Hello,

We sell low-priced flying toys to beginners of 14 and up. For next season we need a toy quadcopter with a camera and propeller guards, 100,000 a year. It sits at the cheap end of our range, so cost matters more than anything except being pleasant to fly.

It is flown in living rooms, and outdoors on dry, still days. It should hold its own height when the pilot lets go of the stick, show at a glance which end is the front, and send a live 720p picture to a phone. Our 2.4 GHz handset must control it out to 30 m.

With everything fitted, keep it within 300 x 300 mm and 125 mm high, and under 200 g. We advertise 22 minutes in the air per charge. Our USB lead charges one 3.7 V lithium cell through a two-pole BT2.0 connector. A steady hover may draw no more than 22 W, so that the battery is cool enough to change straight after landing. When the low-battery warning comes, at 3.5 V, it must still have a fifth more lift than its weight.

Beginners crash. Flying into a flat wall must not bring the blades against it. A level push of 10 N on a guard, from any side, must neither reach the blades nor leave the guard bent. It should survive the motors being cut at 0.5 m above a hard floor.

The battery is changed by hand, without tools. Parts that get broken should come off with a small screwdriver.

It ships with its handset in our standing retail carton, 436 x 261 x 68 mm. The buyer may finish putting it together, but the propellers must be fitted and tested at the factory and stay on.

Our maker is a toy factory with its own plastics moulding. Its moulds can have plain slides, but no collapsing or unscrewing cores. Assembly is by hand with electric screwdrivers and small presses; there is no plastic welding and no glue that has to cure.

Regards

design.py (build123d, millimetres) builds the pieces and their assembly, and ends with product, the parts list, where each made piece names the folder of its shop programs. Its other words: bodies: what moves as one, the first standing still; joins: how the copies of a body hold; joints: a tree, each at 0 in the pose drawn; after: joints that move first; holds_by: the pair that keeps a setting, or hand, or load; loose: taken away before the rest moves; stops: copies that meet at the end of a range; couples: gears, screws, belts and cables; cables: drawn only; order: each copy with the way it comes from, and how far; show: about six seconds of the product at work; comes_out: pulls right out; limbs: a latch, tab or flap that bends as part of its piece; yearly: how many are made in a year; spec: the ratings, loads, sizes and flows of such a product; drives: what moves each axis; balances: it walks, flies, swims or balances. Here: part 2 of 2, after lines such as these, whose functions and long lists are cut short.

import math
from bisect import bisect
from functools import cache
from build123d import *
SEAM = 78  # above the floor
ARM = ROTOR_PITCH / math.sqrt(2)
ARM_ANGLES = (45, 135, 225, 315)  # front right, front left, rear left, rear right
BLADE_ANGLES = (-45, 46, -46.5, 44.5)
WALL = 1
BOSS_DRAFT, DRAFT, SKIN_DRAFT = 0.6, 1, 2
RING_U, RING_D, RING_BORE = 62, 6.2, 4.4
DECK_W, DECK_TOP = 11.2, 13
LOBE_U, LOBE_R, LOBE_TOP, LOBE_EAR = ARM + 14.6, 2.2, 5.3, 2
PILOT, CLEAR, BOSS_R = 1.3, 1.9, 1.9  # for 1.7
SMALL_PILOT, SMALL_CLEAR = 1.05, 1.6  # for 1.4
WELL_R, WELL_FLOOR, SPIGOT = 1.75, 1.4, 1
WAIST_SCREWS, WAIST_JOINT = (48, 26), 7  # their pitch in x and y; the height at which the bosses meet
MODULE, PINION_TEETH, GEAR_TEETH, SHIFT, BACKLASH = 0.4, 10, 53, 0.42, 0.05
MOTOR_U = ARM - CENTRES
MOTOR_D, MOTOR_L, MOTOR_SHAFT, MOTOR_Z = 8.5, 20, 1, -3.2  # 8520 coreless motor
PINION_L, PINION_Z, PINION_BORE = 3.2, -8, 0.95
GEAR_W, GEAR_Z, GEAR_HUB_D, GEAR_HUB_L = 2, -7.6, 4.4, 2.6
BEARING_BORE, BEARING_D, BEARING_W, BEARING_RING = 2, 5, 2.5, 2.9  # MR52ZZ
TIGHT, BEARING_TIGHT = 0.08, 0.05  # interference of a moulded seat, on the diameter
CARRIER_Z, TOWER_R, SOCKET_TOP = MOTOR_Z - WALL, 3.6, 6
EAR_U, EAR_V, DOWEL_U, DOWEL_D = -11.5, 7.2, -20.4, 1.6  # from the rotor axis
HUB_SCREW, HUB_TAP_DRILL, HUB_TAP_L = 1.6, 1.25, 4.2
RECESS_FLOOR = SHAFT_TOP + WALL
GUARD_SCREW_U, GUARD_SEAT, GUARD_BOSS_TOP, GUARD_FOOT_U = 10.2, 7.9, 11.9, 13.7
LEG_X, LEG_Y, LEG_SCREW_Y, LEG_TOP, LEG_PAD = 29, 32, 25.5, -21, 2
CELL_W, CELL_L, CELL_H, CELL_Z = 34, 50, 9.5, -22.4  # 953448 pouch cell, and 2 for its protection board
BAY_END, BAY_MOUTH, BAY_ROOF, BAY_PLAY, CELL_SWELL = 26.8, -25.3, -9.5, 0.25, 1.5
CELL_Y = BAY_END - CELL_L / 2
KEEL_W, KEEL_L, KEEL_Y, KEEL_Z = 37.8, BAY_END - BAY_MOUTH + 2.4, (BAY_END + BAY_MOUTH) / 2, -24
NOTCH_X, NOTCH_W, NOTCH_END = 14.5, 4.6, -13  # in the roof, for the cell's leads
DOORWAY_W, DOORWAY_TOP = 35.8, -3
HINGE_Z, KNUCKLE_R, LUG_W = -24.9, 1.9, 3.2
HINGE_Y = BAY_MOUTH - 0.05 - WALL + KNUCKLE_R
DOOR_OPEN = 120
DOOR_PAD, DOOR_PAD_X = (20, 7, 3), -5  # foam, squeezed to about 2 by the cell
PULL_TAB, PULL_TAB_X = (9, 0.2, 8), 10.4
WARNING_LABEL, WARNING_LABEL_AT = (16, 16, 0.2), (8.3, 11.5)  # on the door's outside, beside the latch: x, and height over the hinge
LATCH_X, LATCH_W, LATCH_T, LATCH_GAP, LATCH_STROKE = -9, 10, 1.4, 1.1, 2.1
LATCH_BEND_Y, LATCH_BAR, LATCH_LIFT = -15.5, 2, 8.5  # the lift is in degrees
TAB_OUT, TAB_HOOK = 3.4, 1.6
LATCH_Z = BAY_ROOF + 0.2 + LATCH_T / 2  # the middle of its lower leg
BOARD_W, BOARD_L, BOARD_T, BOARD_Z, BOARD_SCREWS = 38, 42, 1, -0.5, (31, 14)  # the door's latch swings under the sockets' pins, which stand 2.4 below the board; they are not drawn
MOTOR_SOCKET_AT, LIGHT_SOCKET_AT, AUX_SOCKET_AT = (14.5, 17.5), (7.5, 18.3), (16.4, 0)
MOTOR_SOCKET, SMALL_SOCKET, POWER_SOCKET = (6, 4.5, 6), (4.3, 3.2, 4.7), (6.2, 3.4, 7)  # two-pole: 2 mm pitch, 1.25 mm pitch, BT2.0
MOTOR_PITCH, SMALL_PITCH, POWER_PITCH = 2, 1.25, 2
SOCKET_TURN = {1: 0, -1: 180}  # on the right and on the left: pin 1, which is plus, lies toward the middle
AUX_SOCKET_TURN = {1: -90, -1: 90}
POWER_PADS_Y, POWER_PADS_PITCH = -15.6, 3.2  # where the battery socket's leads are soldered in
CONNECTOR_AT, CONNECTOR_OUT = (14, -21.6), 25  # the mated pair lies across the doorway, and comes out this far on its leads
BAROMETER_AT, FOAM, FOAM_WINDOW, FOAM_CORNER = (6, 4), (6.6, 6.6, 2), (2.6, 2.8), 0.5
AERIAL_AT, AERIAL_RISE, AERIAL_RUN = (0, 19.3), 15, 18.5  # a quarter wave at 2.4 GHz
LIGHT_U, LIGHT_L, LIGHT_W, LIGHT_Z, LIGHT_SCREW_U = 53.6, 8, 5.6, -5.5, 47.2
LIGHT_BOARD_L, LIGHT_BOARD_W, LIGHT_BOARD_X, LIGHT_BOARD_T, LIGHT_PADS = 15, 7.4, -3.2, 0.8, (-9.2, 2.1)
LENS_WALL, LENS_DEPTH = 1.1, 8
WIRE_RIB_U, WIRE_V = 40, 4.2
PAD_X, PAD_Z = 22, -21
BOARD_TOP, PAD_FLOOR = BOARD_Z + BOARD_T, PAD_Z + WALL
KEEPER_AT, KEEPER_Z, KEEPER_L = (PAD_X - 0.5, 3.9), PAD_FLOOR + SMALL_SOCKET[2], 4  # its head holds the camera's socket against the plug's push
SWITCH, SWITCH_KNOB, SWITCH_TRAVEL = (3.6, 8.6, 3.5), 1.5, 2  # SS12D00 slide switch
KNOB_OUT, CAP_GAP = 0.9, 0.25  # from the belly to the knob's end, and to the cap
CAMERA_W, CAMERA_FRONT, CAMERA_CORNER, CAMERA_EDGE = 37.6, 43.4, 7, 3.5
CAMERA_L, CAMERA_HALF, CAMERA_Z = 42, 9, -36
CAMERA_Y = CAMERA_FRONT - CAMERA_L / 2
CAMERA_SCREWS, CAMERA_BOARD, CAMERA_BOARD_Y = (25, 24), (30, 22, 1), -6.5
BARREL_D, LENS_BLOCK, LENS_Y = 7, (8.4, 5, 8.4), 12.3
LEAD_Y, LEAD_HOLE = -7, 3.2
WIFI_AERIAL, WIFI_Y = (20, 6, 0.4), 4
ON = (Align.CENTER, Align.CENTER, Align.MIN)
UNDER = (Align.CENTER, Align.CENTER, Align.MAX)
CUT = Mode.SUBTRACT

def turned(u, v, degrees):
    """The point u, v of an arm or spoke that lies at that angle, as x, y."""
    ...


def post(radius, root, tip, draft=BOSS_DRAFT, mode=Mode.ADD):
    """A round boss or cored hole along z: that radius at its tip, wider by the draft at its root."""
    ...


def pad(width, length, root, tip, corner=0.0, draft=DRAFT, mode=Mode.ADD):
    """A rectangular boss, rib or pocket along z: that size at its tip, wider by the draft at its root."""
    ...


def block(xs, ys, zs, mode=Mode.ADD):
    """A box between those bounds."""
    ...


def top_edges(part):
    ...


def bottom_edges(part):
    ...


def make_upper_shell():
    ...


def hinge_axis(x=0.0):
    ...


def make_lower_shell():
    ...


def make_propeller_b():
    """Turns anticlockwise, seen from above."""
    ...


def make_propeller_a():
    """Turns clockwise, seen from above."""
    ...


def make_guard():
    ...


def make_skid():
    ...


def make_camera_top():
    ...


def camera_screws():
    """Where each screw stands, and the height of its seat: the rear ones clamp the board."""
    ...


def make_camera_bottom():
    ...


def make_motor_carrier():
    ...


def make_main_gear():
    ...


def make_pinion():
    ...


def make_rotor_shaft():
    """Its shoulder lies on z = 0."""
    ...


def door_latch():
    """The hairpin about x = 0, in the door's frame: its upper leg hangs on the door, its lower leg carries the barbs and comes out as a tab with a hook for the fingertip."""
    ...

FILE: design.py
@cache
def make_battery_door():
    """Its hinge is the x axis."""
    width, inner, height = DOORWAY_W - 0.5, WALL - KNUCKLE_R, DOORWAY_TOP - 0.4 - HINGE_Z
    heel = (KEEL_Z - HINGE_Z - inner * math.sin(math.radians(DOOR_OPEN))) / -math.cos(math.radians(DOOR_OPEN))
    sill, lintel = LATCH_Z - HINGE_Z - LATCH_T / 2 - TAB_HOOK - 0.3, LATCH_Z - HINGE_Z + LATCH_T / 2 + LATCH_STROKE
    latch = door_latch()
    with BuildPart() as door:
        with BuildSketch(Plane.YZ):
            Circle(KNUCKLE_R)
            Polygon((-KNUCKLE_R, 0), (0, 0), (0, KNUCKLE_R), (inner, KNUCKLE_R + 1), (inner, height), (-KNUCKLE_R, height), align=None)
        extrude(amount=width / 2, both=True)
        with BuildSketch(Plane.YZ):  # a heel stops it when open
            Polygon((-KNUCKLE_R, 0), (-KNUCKLE_R, -heel), (inner, -heel), (inner, -KNUCKLE_R - 1), (0, -KNUCKLE_R), (0, 0), align=None)
        extrude(amount=width / 2, both=True)
        with Locations((LATCH_X, 0)):
            across, proud = (-LATCH_W / 2 - 3, LATCH_W / 2 + 3), -KNUCKLE_R - 0.6  # a frame outside and a rib inside stiffen the latch's root
            block(across, (proud, -KNUCKLE_R), (sill - 3, height - 0.3))
            block(across, (inner, inner + 1.2), (lintel, height - 0.3))
            block((-LATCH_W / 2 - 1, LATCH_W / 2 + 1), (proud, -KNUCKLE_R), (sill - 3, lintel), CUT)
            block((-LATCH_W / 2 - 1, LATCH_W / 2 + 1), (-KNUCKLE_R, inner), (sill, lintel), CUT)
            add(latch)
        with Locations(*[Location((side * width / 2, 0, 0), (0, -side * 90, 0)) for side in (1, -1)]):
            post(SMALL_CLEAR / 2, 0, 5.2, mode=CUT)
    return door.part


@cache
def make_door_pad():
    """It cushions the cell, and pushes the door ajar when the latch is lifted."""
    with BuildPart() as cushion:
        with BuildSketch():
            RectangleRounded(*DOOR_PAD[:2], FOAM_CORNER)
        extrude(amount=DOOR_PAD[2])
    return cushion.part


@cache
def make_light_cover():
    screw = LIGHT_SCREW_U - LIGHT_U
    with BuildPart() as cover:
        pad(LIGHT_L - 0.2, LIGHT_W - 0.2, 0, -LENS_DEPTH, 2, BOSS_DRAFT)
        fillet(bottom_edges(cover), 1.5)
        with BuildSketch():
            RectangleRounded(LIGHT_L + 1.6, LIGHT_W + 1.6, 2)
            with Locations((screw + 1.5, 0)):
                SlotCenterToCenter(3, 4.3)
            with Locations((screw, 0)):
                Circle(CLEAR / 2, mode=CUT)
        extrude(amount=LENS_WALL)
        pad(LIGHT_L - 0.2 - 2 * LENS_WALL, LIGHT_W - 0.2 - 2 * LENS_WALL, LENS_WALL, 1.3 - LENS_DEPTH, 1, BOSS_DRAFT, CUT)
    return cover.part


@cache
def make_switch_cap():
    """Its thumb plate lies under z = 0."""
    with BuildPart() as cap:
        pad(5, 8.4, 0, -1.6, 1.5, SKIN_DRAFT)
        with GridLocations(1, 2.4, 1, 3):
            pad(3.6, 1, -1.6, -2.1, 0, 15)
        pad(3.2, 3.4, 0, WALL, 0, 0)
        pad(SWITCH_KNOB - TIGHT, SWITCH_KNOB - TIGHT, WALL, CAP_GAP - KNOB_OUT, 0, 0, CUT)
    return cap.part


@cache
def make_flight_board():
    with BuildPart() as board:
        with BuildSketch():
            RectangleRounded(BOARD_W, BOARD_L, 1)
            with GridLocations(*BOARD_SCREWS, 2, 2):
                Circle(CLEAR / 2, mode=CUT)
        extrude(amount=BOARD_T)
    return board.part


@cache
def make_light_board():
    """Its lamp stands at the origin."""
    with BuildPart() as board:
        with BuildSketch():
            with Locations((LIGHT_BOARD_X, 0)):
                RectangleRounded(LIGHT_BOARD_L, LIGHT_BOARD_W, 1)
            with Locations((LIGHT_SCREW_U - LIGHT_U, 0)):
                Circle(CLEAR / 2, mode=CUT)
        extrude(amount=LIGHT_BOARD_T)
    return board.part


@cache
def make_foam_lid():
    with BuildPart() as lid:
        with BuildSketch():
            RectangleRounded(*FOAM[:2], FOAM_CORNER)
        extrude(amount=FOAM[2])
    return lid.part


@cache
def make_foam_frame():
    """With its lid it shields the barometer from draughts and light."""
    with BuildPart() as frame:
        with BuildSketch():
            RectangleRounded(*FOAM[:2], FOAM_CORNER)
            RectangleRounded(*FOAM_WINDOW, FOAM_CORNER, mode=CUT)
        extrude(amount=FOAM[2])
    return frame.part


# ---------------------------------------------------------------- Bought parts


def revolved(*profile):
    with BuildPart() as part:
        with BuildSketch(Plane.XZ):
            Polygon(*profile, align=None)
        revolve(axis=Axis.Z)
    return part.part


def make_motor_can():
    """Can, end cap and magnet; its front face lies on z = 0."""
    r, bore = MOTOR_D / 2, MOTOR_SHAFT / 2 + 0.02
    return revolved((bore, 0), (r - 0.3, 0), (r, 0.3), (r, MOTOR_L), (0, MOTOR_L), (0, 17.1), (r - 0.4, 17.1), (r - 0.4, 1), (3.05, 1), (3.05, 15), (bore, 15))


def make_motor_armature():
    """Shaft and coreless winding."""
    r, end = MOTOR_SHAFT / 2, PINION_Z - MOTOR_Z
    return revolved((0, end), (r - 0.1, end), (r, end + 0.1), (r, 15.1), (3.2, 15.1), (3.2, 2), (3.7, 2), (3.7, 16.2), (r, 16.2), (r, 17), (0, 17))


def make_bearing_ring(inside, outside):
    edge = 0.08
    return revolved((inside / 2 + edge, 0), (outside / 2 - edge, 0), (outside / 2, edge), (outside / 2, BEARING_W - edge), (outside / 2 - edge, BEARING_W), (inside / 2 + edge, BEARING_W), (inside / 2, BEARING_W - edge), (inside / 2, edge))


def make_screw(d, length, head_d, head_h, point, tip_d=0.3):
    """Pan head with a cross recess."""
    with BuildPart() as screw:
        add(revolved((0, -length), (tip_d / 2, -length), (d / 2, point - length), (d / 2, 0), (head_d / 2, 0), (head_d / 2, head_h), (0, head_h)))
        fillet(top_edges(screw), head_h * 0.45)
        with Locations((0, 0, head_h)), PolarLocations(0, 2, 0, 180):
            Box(head_d * 0.52, head_d * 0.13, head_h * 0.6, align=UNDER, mode=CUT)
    return screw.part


def keyed(size, root, tip, mode=Mode.ADD):
    """The section of a plug, with one corner cut off as its key."""
    x, y = size[0] / 2 - 0.45, size[1] / 2 - 0.45
    with BuildSketch(Plane.XY.offset(root), mode=Mode.PRIVATE) as section:
        Polygon((-x, -y), (x, -y), (x, y - 0.7), (x - 0.7, y), (-x, y), align=None)
    extrude(section.sketch, amount=tip - root, mode=mode)


def make_socket(size):
    with BuildPart() as socket:
        Box(*size, align=ON)
        keyed(size, size[2] - 3, size[2], CUT)
    return socket.part


def make_plug(size, proud, play=-0.02):
    """As it sits in its socket; the battery's plug is drawn with its play, and the others grip."""
    with BuildPart() as plug:
        keyed((size[0] - play, size[1] - play), size[2] - 3, size[2] + proud)
        with Locations((0, 0, size[2] + proud)):
            Box(size[0] - 0.3, size[1] - 0.9, 0.7, align=UNDER)
    return plug.part


def make_switch_body():
    with BuildPart() as body:
        Box(*SWITCH, align=ON)
        Box(SWITCH_KNOB + 0.1, SWITCH_KNOB + SWITCH_TRAVEL, 0.5, align=ON, mode=CUT)
        with Locations((0, 0, 0.5)):
            Box(2.6, 3 + SWITCH_TRAVEL, 1.6, align=ON, mode=CUT)
        with Locations((0, 0, SWITCH[2])), GridLocations(1, 2.5, 1, 3):
            Box(0.4, 0.6, 3, align=ON)
    return body.part


def make_switch_slider():
    with BuildPart() as slider:
        block((-1.25, 1.25), (-1.5, 1.5), (0.52, 2.08))
        pad(SWITCH_KNOB, SWITCH_KNOB, 0.52, -WALL - KNOB_OUT, 0, 0)
    return slider.part


def make_battery():
    with BuildPart() as cell:
        Box(CELL_W, CELL_L, CELL_H, align=ON)
        fillet(cell.edges().filter_by(Axis.Y), 2)
        width, film, drop = PULL_TAB  # its pull tab, folded down behind the door
        across, fold = (PULL_TAB_X - width / 2, PULL_TAB_X + width / 2), -CELL_L / 2 - 1.6
        block(across, (fold, -CELL_L / 2), (drop + 1 - film, drop + 1))
        block(across, (fold, fold + film), (1, drop + 1))
    return cell.part


def make_radio_aerial():
    with BuildPart() as aerial:
        with BuildLine(Plane.YZ):
            FilletPolyline((0, 0), (0, AERIAL_RISE), (-AERIAL_RUN, AERIAL_RISE), radius=6)
        with BuildSketch():
            Circle(0.4)
        sweep()
    return aerial.part


def make_grommet():
    """Moulded on the camera's lead; the halves of the case shut in its groove."""
    bore, neck, flange, groove, end = 0.65, LEAD_HOLE / 2, LEAD_HOLE / 2 + 0.8, WALL / 2 + 0.1, WALL / 2 + 0.9
    half = [(bore, end), (flange, end), (flange, groove), (neck, groove)]
    return revolved(*[(r, -z) for r, z in half], *half[::-1])


def make_wifi_aerial():
    with BuildPart() as aerial:
        Box(*WIFI_AERIAL, align=ON)
    return aerial.part


def make_warning_label():
    with BuildPart() as label:
        Box(*WARNING_LABEL, align=ON)
    return label.part


def make_camera_board():
    with BuildPart() as board:
        with Locations((0, CAMERA_BOARD_Y)):
            pad(*CAMERA_BOARD[:2], 0, -CAMERA_BOARD[2], 1, 0)
            Box(9, 9, 1.2, align=ON)  # video processor
            with Locations((-9.5, 5)):
                Box(6, 6, 1, align=ON)  # Wi-Fi chip
            with Locations((0, CAMERA_BOARD[1] / 2 - 2)):
                Box(8, 3.5, 1, align=ON)  # socket of the flat cable
        with Locations(*[(x, y) for x, y, seat in camera_screws() if seat]):
            post(CLEAR / 2, 0, -CAMERA_BOARD[2], 0, CUT)
    return board.part


def make_camera_lens():
    with BuildPart() as lens:
        Box(*LENS_BLOCK)
        with Locations(Location((0, 0, 0), (-90, 0, 0))):
            front = CAMERA_L / 2 - LENS_Y - 0.2
            post(BARREL_D / 2, 0, front, 0)
            post(1.2, front, front - 0.8, 60, CUT)
    return lens.part


# ---------------------------------------------------------------- Places

BODY = Location((0, 0, SEAM))
QUARTERS = ((1, 1), (-1, 1), (-1, -1), (1, -1))
FLIP = Rotation(180, 0, 0)
CAMERA = BODY * Location((0, CAMERA_Y, CAMERA_Z))
PLUG_PROUD, POWER_PLUG_PROUD = 2.6, 4.5
POWER_Z = BAY_ROOF + POWER_SOCKET[1] / 2


def at(x, y, z, angle=0):
    return BODY * Location((x, y, z), angle)


def arms(u, z, vs=(0,)):
    return [at(0, 0, 0, angle) * Location((u, v, z)) for angle in ARM_ANGLES for v in vs]


def rotors(z):
    return [at(*turned(ARM, 0, arm), z, blade) for arm, blade in zip(ARM_ANGLES, BLADE_ANGLES)]


def quarters(x, y, z):
    return [at(sx * x, sy * y, z) for sx, sy in QUARTERS]


def sockets(x, y):
    """One in each quarter of the flight board."""
    return [at(sx * x, sy * y, BOARD_TOP, SOCKET_TURN[sx]) for sx, sy in QUARTERS]


MOTOR_SOCKETS, LIGHT_SOCKETS = sockets(*MOTOR_SOCKET_AT), sockets(*LIGHT_SOCKET_AT)
AUX_SOCKETS = [at(side * AUX_SOCKET_AT[0], AUX_SOCKET_AT[1], BOARD_TOP, AUX_SOCKET_TURN[side]) for side in (-1, 1)]  # switch, camera
BELLY_SOCKET = at(PAD_X, 0, PAD_FLOOR + SMALL_SOCKET[2], AUX_SOCKET_TURN[1]) * FLIP
CONNECTOR = at(*CONNECTOR_AT, POWER_Z, -90) * Rotation(90, 0, 0)
LIGHT_BOARDS = [place * FLIP for place in arms(LIGHT_U, LIGHT_Z + LENS_WALL + LIGHT_BOARD_T)]


if __name__ == "__main__":
    screw, hub_screw = make_screw(1.7, 6, 3.2, 1.4, 1.36), make_screw(HUB_SCREW, 4, 3.2, 1.3, 0.2, 1.2)
    short_screw, long_screw = (make_screw(1.4, length, 2.7, 1.16, 1.12) for length in (5, 8))
    can, armature = make_motor_can(), make_motor_armature()
    outer_ring, inner_ring = make_bearing_ring(BEARING_RING + 0.06, BEARING_D), make_bearing_ring(BEARING_BORE, BEARING_RING)
    motor_socket, motor_plug = make_socket(MOTOR_SOCKET), make_plug(MOTOR_SOCKET, PLUG_PROUD)
    small_socket, small_plug = make_socket(SMALL_SOCKET), make_plug(SMALL_SOCKET, PLUG_PROUD)
    bearings = arms(ARM, CARRIER_Z) + arms(ARM, DECK_TOP - BEARING_W)
    motors, small_places = arms(MOTOR_U, MOTOR_Z), LIGHT_SOCKETS + AUX_SOCKETS
    assembly = Compound(children=[
        BODY * make_lower_shell(),  # Lower shell-1
        BODY * make_upper_shell(),  # Upper shell-1
        *[place * make_guard() for place in arms(ARM, 0)],  # Guard
        *[at(0, 0, 0, angle) * make_skid() for angle in (0, 180)],  # Skid
        *[place * make_propeller_a() for place in rotors(0)[::2]],  # Propeller A
        *[place * make_propeller_b() for place in rotors(0)[1::2]],  # Propeller B
        *[place * make_rotor_shaft() for place in rotors(DECK_TOP)],  # Rotor shaft
        *[place * make_motor_carrier() for place in arms(ARM, 0)],  # Motor carrier
        *[place * make_main_gear() for place in arms(ARM, GEAR_Z)],  # Main gear
        *[place * make_pinion() for place in arms(MOTOR_U, PINION_Z)],  # Pinion
        *[place * can for place in motors[::2]],  # Motor can
        *[place * armature for place in motors[::2]],  # Motor armature
        *[place * can for place in motors[1::2]],  # Reverse motor can
        *[place * armature for place in motors[1::2]],  # Reverse motor armature
        *[place * outer_ring for place in bearings],  # Bearing outer ring
        *[place * inner_ring for place in bearings],  # Bearing inner ring
        at(0, 0, BOARD_Z) * make_flight_board(),  # Flight board-1
        at(*BAROMETER_AT, BOARD_TOP) * make_foam_frame(),  # Foam frame-1
        at(*BAROMETER_AT, BOARD_TOP + FOAM[2]) * make_foam_lid(),  # Foam lid-1
        at(*AERIAL_AT, BOARD_TOP) * make_radio_aerial(),  # Radio aerial-1
        *[place * motor_socket for place in MOTOR_SOCKETS],  # Motor socket
        *[place * motor_plug for place in MOTOR_SOCKETS],  # Motor plug
        *[place * small_socket for place in small_places],  # Small socket
        *[place * small_plug for place in [*small_places, BELLY_SOCKET]],  # Small plug
        BELLY_SOCKET * small_socket,  # Camera socket-1
        at(*KEEPER_AT, KEEPER_Z) * make_screw(1.7, KEEPER_L, 4.8, 1.1, 0.6),  # Keeper screw-1
        CONNECTOR * make_socket(POWER_SOCKET),  # Battery socket-1
        CONNECTOR * make_plug(POWER_SOCKET, POWER_PLUG_PROUD, 0.1),  # Battery plug-1
        at(0, CELL_Y, CELL_Z) * make_battery(),  # Battery-1
        at(0, HINGE_Y, HINGE_Z) * make_battery_door(),  # Battery door-1
        at(DOOR_PAD_X, HINGE_Y - KNUCKLE_R + WALL, CELL_Z + CELL_H / 2) * Rotation(-90, 0, 0) * make_door_pad(),  # Door pad-1
        at(WARNING_LABEL_AT[0], HINGE_Y - KNUCKLE_R, HINGE_Z + WARNING_LABEL_AT[1]) * Rotation(90, 0, 0) * make_warning_label(),  # Warning label-1
        *[BODY * hinge_axis(side * (DOORWAY_W / 2 + LUG_W + 0.02)) * long_screw for side in (1, -1)],  # Hinge screw
        *[place * make_light_cover() for place in arms(LIGHT_U, LIGHT_Z)],  # Light cover
        *[place * make_light_board() for place in LIGHT_BOARDS[:2]],  # Front light board
        *[place * make_light_board() for place in LIGHT_BOARDS[2:]],  # Rear light board
        at(-PAD_X, 0, PAD_FLOOR) * make_switch_body(),  # Switch body-1
        at(-PAD_X, SWITCH_TRAVEL / 2, PAD_FLOOR) * make_switch_slider(),  # Switch slider-1
        at(-PAD_X, SWITCH_TRAVEL / 2, PAD_Z - CAP_GAP) * make_switch_cap(),  # Switch cap-1
        CAMERA * make_camera_top(),  # Camera top-1
        CAMERA * make_camera_bottom(),  # Camera bottom-1
        CAMERA * make_camera_board(),  # Camera board-1
        CAMERA * Location((0, LENS_Y, 0)) * make_camera_lens(),  # Camera lens-1
        CAMERA * Location((0, WIFI_Y, WALL - CAMERA_HALF)) * make_wifi_aerial(),  # Wi-Fi aerial-1
        CAMERA * Location(((CAMERA_W - WALL) / 2, LEAD_Y, 0), (0, 90, 0)) * make_grommet(),  # Grommet-1
        *[place * FLIP * screw for place in quarters(WAIST_SCREWS[0] / 2, WAIST_SCREWS[1] / 2, WAIST_JOINT - WELL_FLOOR) + arms(RING_U, -WELL_FLOOR)],  # Shell screw
        *[place * FLIP * short_screw for place in arms(LOBE_U, -LOBE_EAR)],  # Pod screw
        *[place * screw for place in arms(ARM + EAR_U, 0, (EAR_V, -EAR_V))],  # Carrier screw
        *[place * screw for place in quarters(BOARD_SCREWS[0] / 2, BOARD_SCREWS[1] / 2, BOARD_TOP)],  # Board screw
        *[place * screw for place in arms(LIGHT_SCREW_U, LIGHT_Z + LENS_WALL + LIGHT_BOARD_T)],  # Light screw
        *[place * FLIP * screw for place in quarters(LEG_X, LEG_SCREW_Y, LEG_TOP - LEG_PAD)],  # Skid screw
        *[CAMERA * Location((x, y, seat - WELL_FLOOR)) * FLIP * screw for x, y, seat in camera_screws()],  # Camera screw
        *[place * long_screw for place in arms(ARM + GUARD_SCREW_U, GUARD_BOSS_TOP)],  # Guard screw
        *[place * hub_screw for place in rotors(RECESS_FLOOR)],  # Propeller screw
    ])


# ---------------------------------------------------------------- Product


def made(name, material, finish, **more):
    return {name: {"folder": name.lower().replace(" ", "_"), "material": material, "finish": finish, **more}}


def bought(names, what, finish, material, grams):
    return {name: {"bought": what, "finish": finish, "material": material, "grams": g} for name, g in zip(names, grams)}


def screw_of(what, finish, grams, d, pitch, length):
    return {"bought": what, "finish": finish, "material": "steel", "grams": grams, "threads": [{"male": True, "d": d, "pitch": pitch, "from": [0, 0, 0], "to": [0, 0, -length]}]}


def copies(name, numbers):
    return [f"{name}-{k}" for k in numbers]


def put(names, way=None, travel=20):
    return {"put": names, "from": way, "travel": travel} if way else {"put": names}


def lead(d, colour, points, first, last, bodies=None):
    """A wire through those points, which count from the seam; it leaves along first and arrives along last. bodies: what carries each point, if not the frame."""
    spots = [Vector(*p) + Vector(0, 0, SEAM) for p in points]
    ways = [Vector(*first), *((b - a).normalized() + (c - b).normalized() for a, b, c in zip(spots, spots[1:], spots[2:])), Vector(*last)]
    return {"d": d, "finish": f"{colour} plastic", "through": [[body, [round(c, 2) for c in spot], [round(c, 3) for c in way.normalized()]] for body, spot, way in zip(bodies or ["frame"] * len(spots), spots, ways)]}


def spot_on(place, x, y, z):
    return tuple((BODY.inverse() * place * Location((x, y, z))).position)


def pole(socket, pitch, z, sign):
    """The plus (1) or minus (-1) pole of a socket or its plug, at that height: plus is pin 1, away from the key."""
    return spot_on(socket, -sign * pitch / 2, 0, z)


def beside(line, shift):
    """The inner points of that line, shifted to its left in plan."""
    ways = [Vector(a[1] - c[1], c[0] - a[0]).normalized() for a, c in zip(line, line[2:])]
    return [tuple(Vector(point) + way * shift) for point, way in zip(line[1:], ways)]


def arm_leads(k):
    """The motor pair and the light pair of one arm. Each wire runs from its own pad or brush to its own pole."""
    sx, sy = QUARTERS[k]

    def along(u, v, z):
        x, y = turned(u, v, 45)
        return sx * x, sy * y, z

    motor_top, leads = MOTOR_Z + MOTOR_L, []
    for e, colour in zip((1, -1), ("white", "black") if k % 2 else ("red", "blue")):
        way = [(MOTOR_U - 2.2, e * 0.45, motor_top), (MOTOR_U - 4, e * 0.45, motor_top + 0.62), (MOTOR_U - 6.1, e * 0.45, motor_top - 1.8), (MOTOR_U - 7.2, e * 0.45, 10), (RING_U + 4.5, e * 0.3 - 1.6, 4.8 + e * 0.3),
               (RING_U, -3.7, 2.6 + e * 0.4), (LIGHT_U, -WIRE_V, e * 0.4), (WIRE_RIB_U, -WIRE_V, e * 0.4 - 2), (33, e * 0.4 - 2.4, 5.5), (27, e * 0.7 + 0.6, BOARD_TOP + 12.2)]
        leads.append(lead(0.7, colour, [along(*p) for p in way] + [pole(MOTOR_SOCKETS[k], MOTOR_PITCH, MOTOR_SOCKET[2] + PLUG_PROUD, e)], along(-1, 0, 0.8), DOWN))
    for e, colour in ((1, "red"), (-1, "black")):
        side = e * sx * sy  # the boards are turned into the arms, not mirrored, so in two arms the pair takes half a twist
        way = [(LIGHT_U + LIGHT_PADS[0] - 1.4, side * LIGHT_PADS[1] / 2 + 1.6, -1), (WIRE_RIB_U - 0.5, WIRE_V + side * 0.3, -1.2), (31, 6.5 + (e + side) * 0.2, 4.5 + (e - side) * 0.25), (23, 7.6 + e * 0.4, BOARD_TOP + 11)]
        ends = spot_on(LIGHT_BOARDS[k], LIGHT_PADS[0], -e * LIGHT_PADS[1], 0), pole(LIGHT_SOCKETS[k], SMALL_PITCH, SMALL_SOCKET[2] + PLUG_PROUD, e)
        leads.append(lead(0.5, colour, [ends[0], *(along(*p) for p in way), ends[1]], UP, DOWN))
    return leads


def battery_leads():
    """The cell's pair, 34 long, and the socket's, 45 long, lie in two loops on the bay's roof. They let the connector out of the doorway, where it is parted and joined by hand."""
    (x, y), plug_end, low = CONNECTOR_AT, POWER_SOCKET[2] + POWER_PLUG_PROUD, BAY_ROOF + 0.9
    from_cell = [(NOTCH_X, -22, CELL_Z + CELL_H), (NOTCH_X, -18, -10.6), (13, -13.8, low + 0.2), (8, -11.5, low), (2, -12.5, low), (-1.6, -17, low + 0.3), (-0.5, -20.5, POWER_Z), (x - plug_end, y, POWER_Z)]
    to_board = [(x, y, POWER_Z), (17.2, -20.4, -7.3), (18.2, -16.5, -6.3), (15, -12, -5.8), (10.5, -7, -7), (5.5, -4, low + 0.3), (1, -6, low + 0.5), (0, -10.5, -6.8), (0, -14.2, -4.8), (0, POWER_PADS_Y, BOARD_Z)]
    leads = []
    for e, colour in ((1, "red"), (-1, "black")):
        points = [(NOTCH_X - e * 0.8, *from_cell[0][1:]), *beside(from_cell, e * 0.8), pole(CONNECTOR, POWER_PITCH, plug_end, e)]
        leads.append(lead(1.5, colour, points, (0, 1, 0.5), (1, 0, 0), ["battery"] * 3 + ["plug"] * 5))
        points = [pole(CONNECTOR, POWER_PITCH, 0, e), *beside(to_board, e * 0.8), (e * POWER_PADS_PITCH / 2, POWER_PADS_Y, BOARD_Z)]
        leads.append(lead(1.5, colour, points, (1, 0, 0), UP, ["connector"] * 7 + ["frame"] * 3))
    return leads


def body_leads():
    leads, plug_end, lead_y = [], SMALL_SOCKET[2] + PLUG_PROUD, CAMERA_Y + LEAD_Y
    for e, colour in ((1, "red"), (-1, "black")):
        starts = (-PAD_X, 1.25 - e * 1.25, PAD_FLOOR + SWITCH[2] + 3), pole(BELLY_SOCKET, SMALL_PITCH, 0, e)
        for start, socket in zip(starts, AUX_SOCKETS):
            x, y, z = pole(socket, SMALL_PITCH, plug_end, e)
            leads.append(lead(0.6, colour, [start, (start[0], y, BOARD_TOP + 5), ((start[0] + x) / 2, y, z + 2.6), (x, y, z)], UP, DOWN))
        way = [pole(BELLY_SOCKET, SMALL_PITCH, plug_end, e), (PAD_X + 1.5, 4 + e * 0.5, -31 + e * 0.4), (PAD_X + 2.5 + e * 0.3, lead_y - 3.5, CAMERA_Z + 0.4 + e * 0.2),
               *[(CAMERA_W / 2 + x, lead_y + e * 0.31, CAMERA_Z + z) for x, z in ((2.4, 0), (0.6, 0), (-1.6, 0), (-4, 0.35), (-6, 0.3))]]
        leads.append(lead(0.6, colour, way, DOWN, (-1, 0, 0)))
    board_front, aerial_top = CAMERA_Y + CAMERA_BOARD_Y + CAMERA_BOARD[1] / 2, CAMERA_Z - CAMERA_HALF + WALL + WIFI_AERIAL[2]
    return leads + [
        lead(0.3, "orange", [(0, board_front - 0.25, CAMERA_Z + 0.5), (0, CAMERA_Y + LENS_Y - LENS_BLOCK[1] / 2, CAMERA_Z)], (0, 1, 0), (0, 1, 0)),  # flat cable
        lead(0.8, "grey", [(-9, board_front - 1.5, CAMERA_Z - CAMERA_BOARD[2]), (-5, board_front - 1, CAMERA_Z - 5.6), (4, CAMERA_Y + WIFI_Y, aerial_top + 0.4)], DOWN, (1, 0, 0)),  # coaxial lead
    ]


def drive_steps(k):
    lower, upper = ([f"Bearing outer ring-{n}", f"Bearing inner ring-{n}"] for n in (k, k + 4))
    return [
        {"group": f"motor {k}", "steps": [put([CANS[k], ARMATURES[k]]), put([f"Pinion-{k}"], DOWN, 8)]},
        {"group": f"drive {k}", "steps": [put([f"Motor carrier-{k}"]), put(lower, DOWN, 6), put(upper, UP, 6), put([f"Rotor shaft-{k}"], UP, 26), put([f"Main gear-{k}"], DOWN, 8), put([f"@motor {k}"], UP)]},
        put([f"@drive {k}"], UP, 25),
    ]


UP, DOWN, FRONT, REAR = [0, 0, 1], [0, 0, -1], [0, 1, 0], [0, -1, 0]
FOUR, EIGHT = range(1, 5), range(1, 9)
ROTORS = ("front right rotor", "front left rotor", "rear left rotor", "rear right rotor")
PROPELLERS = ("Propeller A-1", "Propeller B-1", "Propeller A-2", "Propeller B-2")
CANS, ARMATURES = ({1: f"Motor {part}-1", 2: f"Reverse motor {part}-1", 3: f"Motor {part}-2", 4: f"Reverse motor {part}-2"} for part in ("can", "armature"))
SENSES = (-1, 1, -1, 1)  # anticlockwise is positive
DARK, WHITE = "#4b4b4d plastic", "white plastic"
MOTOR = "8520 brushed coreless motor 3.7 V 2 A (3 A peak), 17000 rpm/V, 0.3 ohm, 8.5 x 20, with knurled shaft"
DOOR_DOWN = {"latch": LATCH_LIFT, "door": DOOR_OPEN}
LATCH_BOX = [[LATCH_X - LATCH_W / 2 - 0.5, -KNUCKLE_R - TAB_OUT - 0.5, LATCH_Z - HINGE_Z - LATCH_T / 2 - TAB_HOOK - 0.1], [LATCH_X + LATCH_W / 2 + 0.5, LATCH_BEND_Y - HINGE_Y, LATCH_Z - HINGE_Z + LATCH_T / 2 + 0.3]]

product = {
    "name": "Toy camera quadcopter with propeller guards",
    "yearly": 100000,
    "pieces": {
        **made("Upper shell", "ABS", WHITE),
        **made("Lower shell", "ABS", WHITE),
        **made("Guard", "PP", DARK),
        **made("Skid", "PP", DARK),
        **made("Propeller A", "PP", DARK),
        **made("Propeller B", "PP", DARK),
        **made("Motor carrier", "PA6-GF30", "black plastic"),
        **made("Main gear", "acetal (POM)", WHITE),
        **made("Pinion", "acetal (POM)", WHITE),
        **made("Rotor shaft", "cold-heading steel C10C", "nickel"),
        **made("Battery door", "ABS", WHITE),
        **made("Light cover", "PC", "clear"),
        **made("Switch cap", "ABS", DARK),
        **made("Camera top", "ABS", DARK),
        **made("Camera bottom", "ABS", DARK),
        **made("Flight board", "FR4", "green"),
        **made("Front light board", "FR4", "green"),
        **made("Rear light board", "FR4", "green"),
        **made("Foam frame", "foam", "black foam"),
        **made("Foam lid", "foam", "black foam"),

        **made("Door pad", "foam", "black foam"),
        **bought(["Motor can", "Motor armature"], f"{MOTOR}, clockwise (red plus, blue minus)", "steel", "steel", [4.6, 1]),
        **bought(["Reverse motor can", "Reverse motor armature"], f"{MOTOR}, anticlockwise (white plus, black minus)", "steel", "steel", [4.6, 1]),
        **bought(["Bearing outer ring", "Bearing inner ring"], "ball bearing MR52ZZ 2 x 5 x 2.5", "steel", "steel", [0.13, 0.06]),
        **bought(["Battery"], "lithium polymer pouch cell 953448, 3.7 V 1500 mAh 15C (22 A), with protection board, thermistor and pull tab, 9.5 x 34 x 50 overall", "aluminium", "lithium polymer", [37]),
        **bought(["Battery socket"], "BT2.0 in-line socket 2-pole 9 A, 15 A peak", WHITE, "PA6", [0.3]),
        **bought(["Battery plug"], "BT2.0 plug 2-pole 9 A, 15 A peak", WHITE, "PA6", [0.3]),
        **bought(["Motor socket"], "2.0 mm socket 2-pole 3 A", WHITE, "PA6", [0.12]),
        **bought(["Motor plug"], "2.0 mm plug 2-pole 3 A", WHITE, "PA6", [0.1]),
        **bought(["Small socket"], "1.25 mm socket 2-pole 1 A", WHITE, "PA6", [0.05]),
        **bought(["Camera socket"], "1.25 mm in-line socket 2-pole 1 A", WHITE, "PA6", [0.05]),
        **bought(["Small plug"], "1.25 mm plug 2-pole 1 A", WHITE, "PA6", [0.04]),
        **bought(["Switch body", "Switch slider"], "slide switch SS12D00 with detent, 0.5 A", "black plastic", "PA6", [0.25, 0.03]),
        **bought(["Camera board"], "Wi-Fi camera module 720p 3.7 V 1 W", "#1d5c38 plastic", "FR4", [2.5]),
        **bought(["Camera lens"], "lens module 720p on its flat cable", "black plastic", "PC", [0.8]),
        **bought(["Grommet"], "strain relief grommet for a 3.2 hole, on the camera's lead", "black rubber", "rubber", [0.05]),
        **bought(["Warning label"], "self-adhesive polycarbonate label 16 x 16, printed: keep hands and furniture clear of propellers", "#f2c200 plastic", "PC", [0.06]),
        **bought(["Wi-Fi aerial"], "self-adhesive flexible circuit antenna 2.4 GHz, 20 x 6", "black plastic", "copper", [0.15]),
        **bought(["Radio aerial"], "insulated wire antenna 2.4 GHz, 0.8 x 31", WHITE, "copper", [0.06]),
        **{name: {"bought": "TAPPING 1.7x6"} for name in ("Shell screw", "Carrier screw", "Board screw", "Light screw", "Skid screw", "Camera screw")},
        "Pod screw": {"bought": "TAPPING 1.4x5"},
        "Guard screw": {"bought": "TAPPING 1.4x8", "finish": "blackened steel"},
        "Propeller screw": screw_of("pan-head screw M1.6 x 4 with nylon thread-locking patch", "blackened steel", 0.11, HUB_SCREW, 0.35, 4),
        "Keeper screw": screw_of("wafer-head tapping screw 1.7 x 4, head 4.8", "zinc steel", 0.18, 1.7, -0.64, KEEPER_L),
        "Hinge screw": {"bought": "TAPPING 1.4x8"},
    },
    "bodies": {
        "frame": ["Lower shell-1"],
        **{rotor: [blade, f"Rotor shaft-{k}", f"Main gear-{k}", f"Propeller screw-{k}", *copies("Bearing inner ring", (k, k + 4))] for k, rotor, blade in zip(FOUR, ROTORS, PROPELLERS)},
        **{f"motor {k}": [ARMATURES[k], f"Pinion-{k}"] for k in FOUR},
        "door": ["Battery door-1", "Door pad-1", "Warning label-1"],
        "battery": ["Battery-1"],
        "connector": ["Battery socket-1"],
        "plug": ["Battery plug-1"],
        "switch": ["Switch slider-1", "Switch cap-1"],
    },
    "joins": [
        *[[*pair, "press"] for k in FOUR for pair in ((f"Pinion-{k}", ARMATURES[k]), (f"Main gear-{k}", f"Rotor shaft-{k}"), (CANS[k], f"Motor carrier-{k}"), (f"Motor plug-{k}", f"Motor socket-{k}"))],
        *[[f"Bearing outer ring-{k}", f"Motor carrier-{(k - 1) % 4 + 1}", "press"] for k in EIGHT],
        *[[socket, "Flight board-1", "solder"] for socket in (*copies("Motor socket", FOUR), *copies("Small socket", range(1, 7)), "Radio aerial-1")],
        *[[f"Small plug-{k}", f"Small socket-{k}", "press"] for k in range(1, 7)],  # all plugs hold by their contacts and pull out by hand
        ["Small plug-7", "Camera socket-1", "press"],
        *[[part, "Lower shell-1", "press"] for part in ("Camera socket-1", "Switch body-1")],
        ["Switch cap-1", "Switch slider-1", "press"],
        ["Foam frame-1", "Flight board-1", "glue"],
        ["Foam lid-1", "Foam frame-1", "glue"],
        ["Door pad-1", "Battery door-1", "glue"],
        ["Warning label-1", "Battery door-1", "glue"],
        ["Wi-Fi aerial-1", "Camera bottom-1", "glue"],
        ["Camera top-1", "Lower shell-1", "snap"],
    ],
    "joints": [
        *[{"name": rotor, "type": "hinge", "on": "frame", "moves": rotor, "at": [*turned(ARM, 0, angle), SEAM], "axis": UP} for rotor, angle in zip(ROTORS, ARM_ANGLES)],
        *[{"name": f"motor {k}", "type": "hinge", "on": "frame", "moves": f"motor {k}", "at": [*turned(MOTOR_U, 0, angle), SEAM], "axis": UP} for k, angle in zip(FOUR, ARM_ANGLES)],
        {"name": "door", "type": "hinge", "on": "frame", "moves": "door", "at": [0, HINGE_Y, SEAM + HINGE_Z], "axis": [1, 0, 0], "range": [0, DOOR_OPEN], "after": {"latch": LATCH_LIFT}, "holds_by": ["Battery door-1", "Lower shell-1"]},
        {"name": "connector", "type": "slide", "on": "frame", "moves": "connector", "at": [*CONNECTOR_AT, SEAM + POWER_Z], "axis": REAR, "range": [0, CONNECTOR_OUT], "loose": True, "after": DOOR_DOWN},
        {"name": "plug", "type": "slide", "on": "connector", "moves": "plug", "at": [*CONNECTOR_AT, SEAM + POWER_Z], "axis": [-1, 0, 0], "range": [0, 4], "comes_out": True, "after": {**DOOR_DOWN, "connector": CONNECTOR_OUT}},
        {"name": "battery", "type": "slide", "on": "frame", "moves": "battery", "at": [0, CELL_Y, SEAM + CELL_Z + CELL_H / 2], "axis": REAR, "range": [0, CELL_L + 6], "comes_out": True, "after": {**DOOR_DOWN, "connector": CONNECTOR_OUT, "plug": 4}},
        {"name": "switch", "type": "slide", "on": "frame", "moves": "switch", "at": [-PAD_X, 0, SEAM + PAD_FLOOR], "axis": REAR, "range": [0, SWITCH_TRAVEL], "holds_by": ["Switch slider-1", "Switch body-1"]},
    ],
    "limbs": [{"name": "latch", "of": "Battery door-1", "box": LATCH_BOX, "at": [LATCH_X, LATCH_BEND_Y, SEAM + LATCH_Z], "axis": [-1, 0, 0], "range": [0, LATCH_LIFT]}],  # both legs of the hairpin bend
    "stops": [
        {"joint": "door", "at": DOOR_OPEN, "between": ["Battery door-1", "Lower shell-1"]},
        *[{"joint": "switch", "at": end, "between": ["Switch slider-1", "Switch body-1"]} for end in (0, SWITCH_TRAVEL)],
    ],
    "couples": [{"follows": f"motor {k}", "drive": rotor, "ratio": -GEAR_TEETH / PINION_TEETH, "between": [f"Pinion-{k}", f"Main gear-{k}"]} for k, rotor in zip(FOUR, ROTORS)],
    # The motor gives 0.56 mN m an ampere over its idle 0.15 A; through 5.3 : 1 at 92 % that is 5 mN m at 2 A and 7 at 2.7 A
    # A propeller hovers at 6,150 rpm, 4.5 mN m and 1.8 A, and gives 0.65 N at 7,500 rpm, 6.8 mN m and 2.6 A.
    # Cell, protection, plug and shunt have 40 milliohm and each motor's branch 50. After that drop the thrust is 1.5 times the weight at 3.7 V, and 1.37 at 3.5 V.
    "drives": [{"joint": rotor, "by": [CANS[k], ARMATURES[k]], "rated": 0.005, "peak": 0.007, "speed": 45000} for k, rotor in zip(FOUR, ROTORS)],
    "balances": True,
    # VBAT: the cell, 3.7 V, 6 A in a hover and 11 A at full throttle, through its protection board, by the red and black 1.5 leads and the in-line connector to the flight board.
    #   The processor reads that current at the shunt R11. It holds it to 12 A on a fresh cell, and drops all gates within 0.1 s when a blocked rotor draws more than its duty explains.
    #   Motors 1 to 4, 2.9 A peak each: low-side MOSFETs Q1 to Q4 with 3 A flyback diodes, by the 0.7 pair in each arm and its motor plug.
    # VSW: VBAT through the 0.75 A resettable fuse F1 and the slide switch (0.6 pair, left plug), 3.7 V, 0.4 A.
    #   Camera, 0.3 A: by the right plug, the socket in the belly and its own 0.6 pair; its lens by the flat cable, its aerial by the coaxial lead.
    #   Four lights, 10 mA each: MOSFET Q5, by the 0.5 pair in each arm and its small plug.
    # +3V0: regulator on VSW, 3.0 V, 40 mA: processor, inertial sensor, barometer and radio, all on the board; the radio has the wire aerial.
    # Stop: the handset's stop key drops all four gates, and so does the switch, through their pull-down resistors. No brakes, encoders or fans.
    "cables": [*(wire for k in range(4) for wire in arm_leads(k)), *battery_leads(), *body_leads()],
    "order": [
        put(["Lower shell-1"]),
        *(step for k in FOUR for step in drive_steps(k)),
        put(copies("Carrier screw", EIGHT), UP),
        put(copies("Light cover", FOUR), UP),
        put(copies("Front light board", (1, 2)) + copies("Rear light board", (1, 2)), UP),
        put(copies("Light screw", FOUR), UP),
        put(["Switch body-1", "Switch slider-1"], UP, 35),
        put(["Switch cap-1"], DOWN, 10),
        put(["Camera socket-1"], UP, 35),
        put(["Keeper screw-1"], UP, 35),
        {"group": "flight board", "steps": [put(["Flight board-1"]), put(copies("Motor socket", FOUR) + copies("Small socket", range(1, 7)), UP, 8), put(["Foam frame-1"], UP, 8), put(["Foam lid-1"], UP, 8), put(["Radio aerial-1"], UP, 8)]},
        put(["@flight board"], UP, 25),
        put(copies("Board screw", FOUR), UP),
        put(copies("Motor plug", FOUR) + copies("Small plug", range(1, 7)), UP),
        put(["Upper shell-1"], UP, 35),
        put(copies("Shell screw", EIGHT) + copies("Pod screw", FOUR), DOWN, 40),
        put(["Battery-1"], REAR, 60),
        {"group": "connector", "steps": [put(["Battery socket-1"]), put(["Battery plug-1"], [-1, 0, 0], 6)]},
        put(["@connector"], REAR, CONNECTOR_OUT),
        {"group": "door", "steps": [put(["Battery door-1"]), put(["Door pad-1"], FRONT, 14), put(["Warning label-1"], REAR, 14)]},
        put(["@door"], REAR, 25),
        put(["Hinge screw-1"], [1, 0, 0], 12),
        put(["Hinge screw-2"], [-1, 0, 0], 12),
        {"group": "camera", "steps": [put(["Camera bottom-1"]), put(["Wi-Fi aerial-1"], UP, 12), put(["Camera board-1", "Camera lens-1", "Grommet-1"], UP, 12), put(["Camera top-1"], UP, 12), put(copies("Camera screw", FOUR), DOWN, 16)]},
        put(["@camera"], FRONT, 35),
        put(["Small plug-7"], DOWN, 8),
        put(copies("Guard", FOUR), UP, 30),
        put(copies("Guard screw", FOUR), UP, 12),
        put(list(PROPELLERS), UP),
        put(copies("Propeller screw", FOUR), UP, 12),
        put(copies("Skid", (1, 2)), DOWN, 10),
        put(copies("Skid screw", FOUR), DOWN, 12),
    ],
    "show": [
        {"light": True, "seconds": 0.5},
        {"move": {rotor: 360 * sense for rotor, sense in zip(ROTORS, SENSES)}, "seconds": 1.5},
        {"move": {rotor: 1800 * sense for rotor, sense in zip(ROTORS, SENSES)}, "seconds": 2, "steady": True},
        {"move": {rotor: angle * sense for rotor, sense, angle in zip(ROTORS, SENSES, (3240, 3240, 3600, 3600))}, "seconds": 2, "steady": True},
    ],
    "spec": {"size": [298, 298, 110], "grams": 177, "volts": 3.7, "watts": 22, "run_hours": 0.25},
}
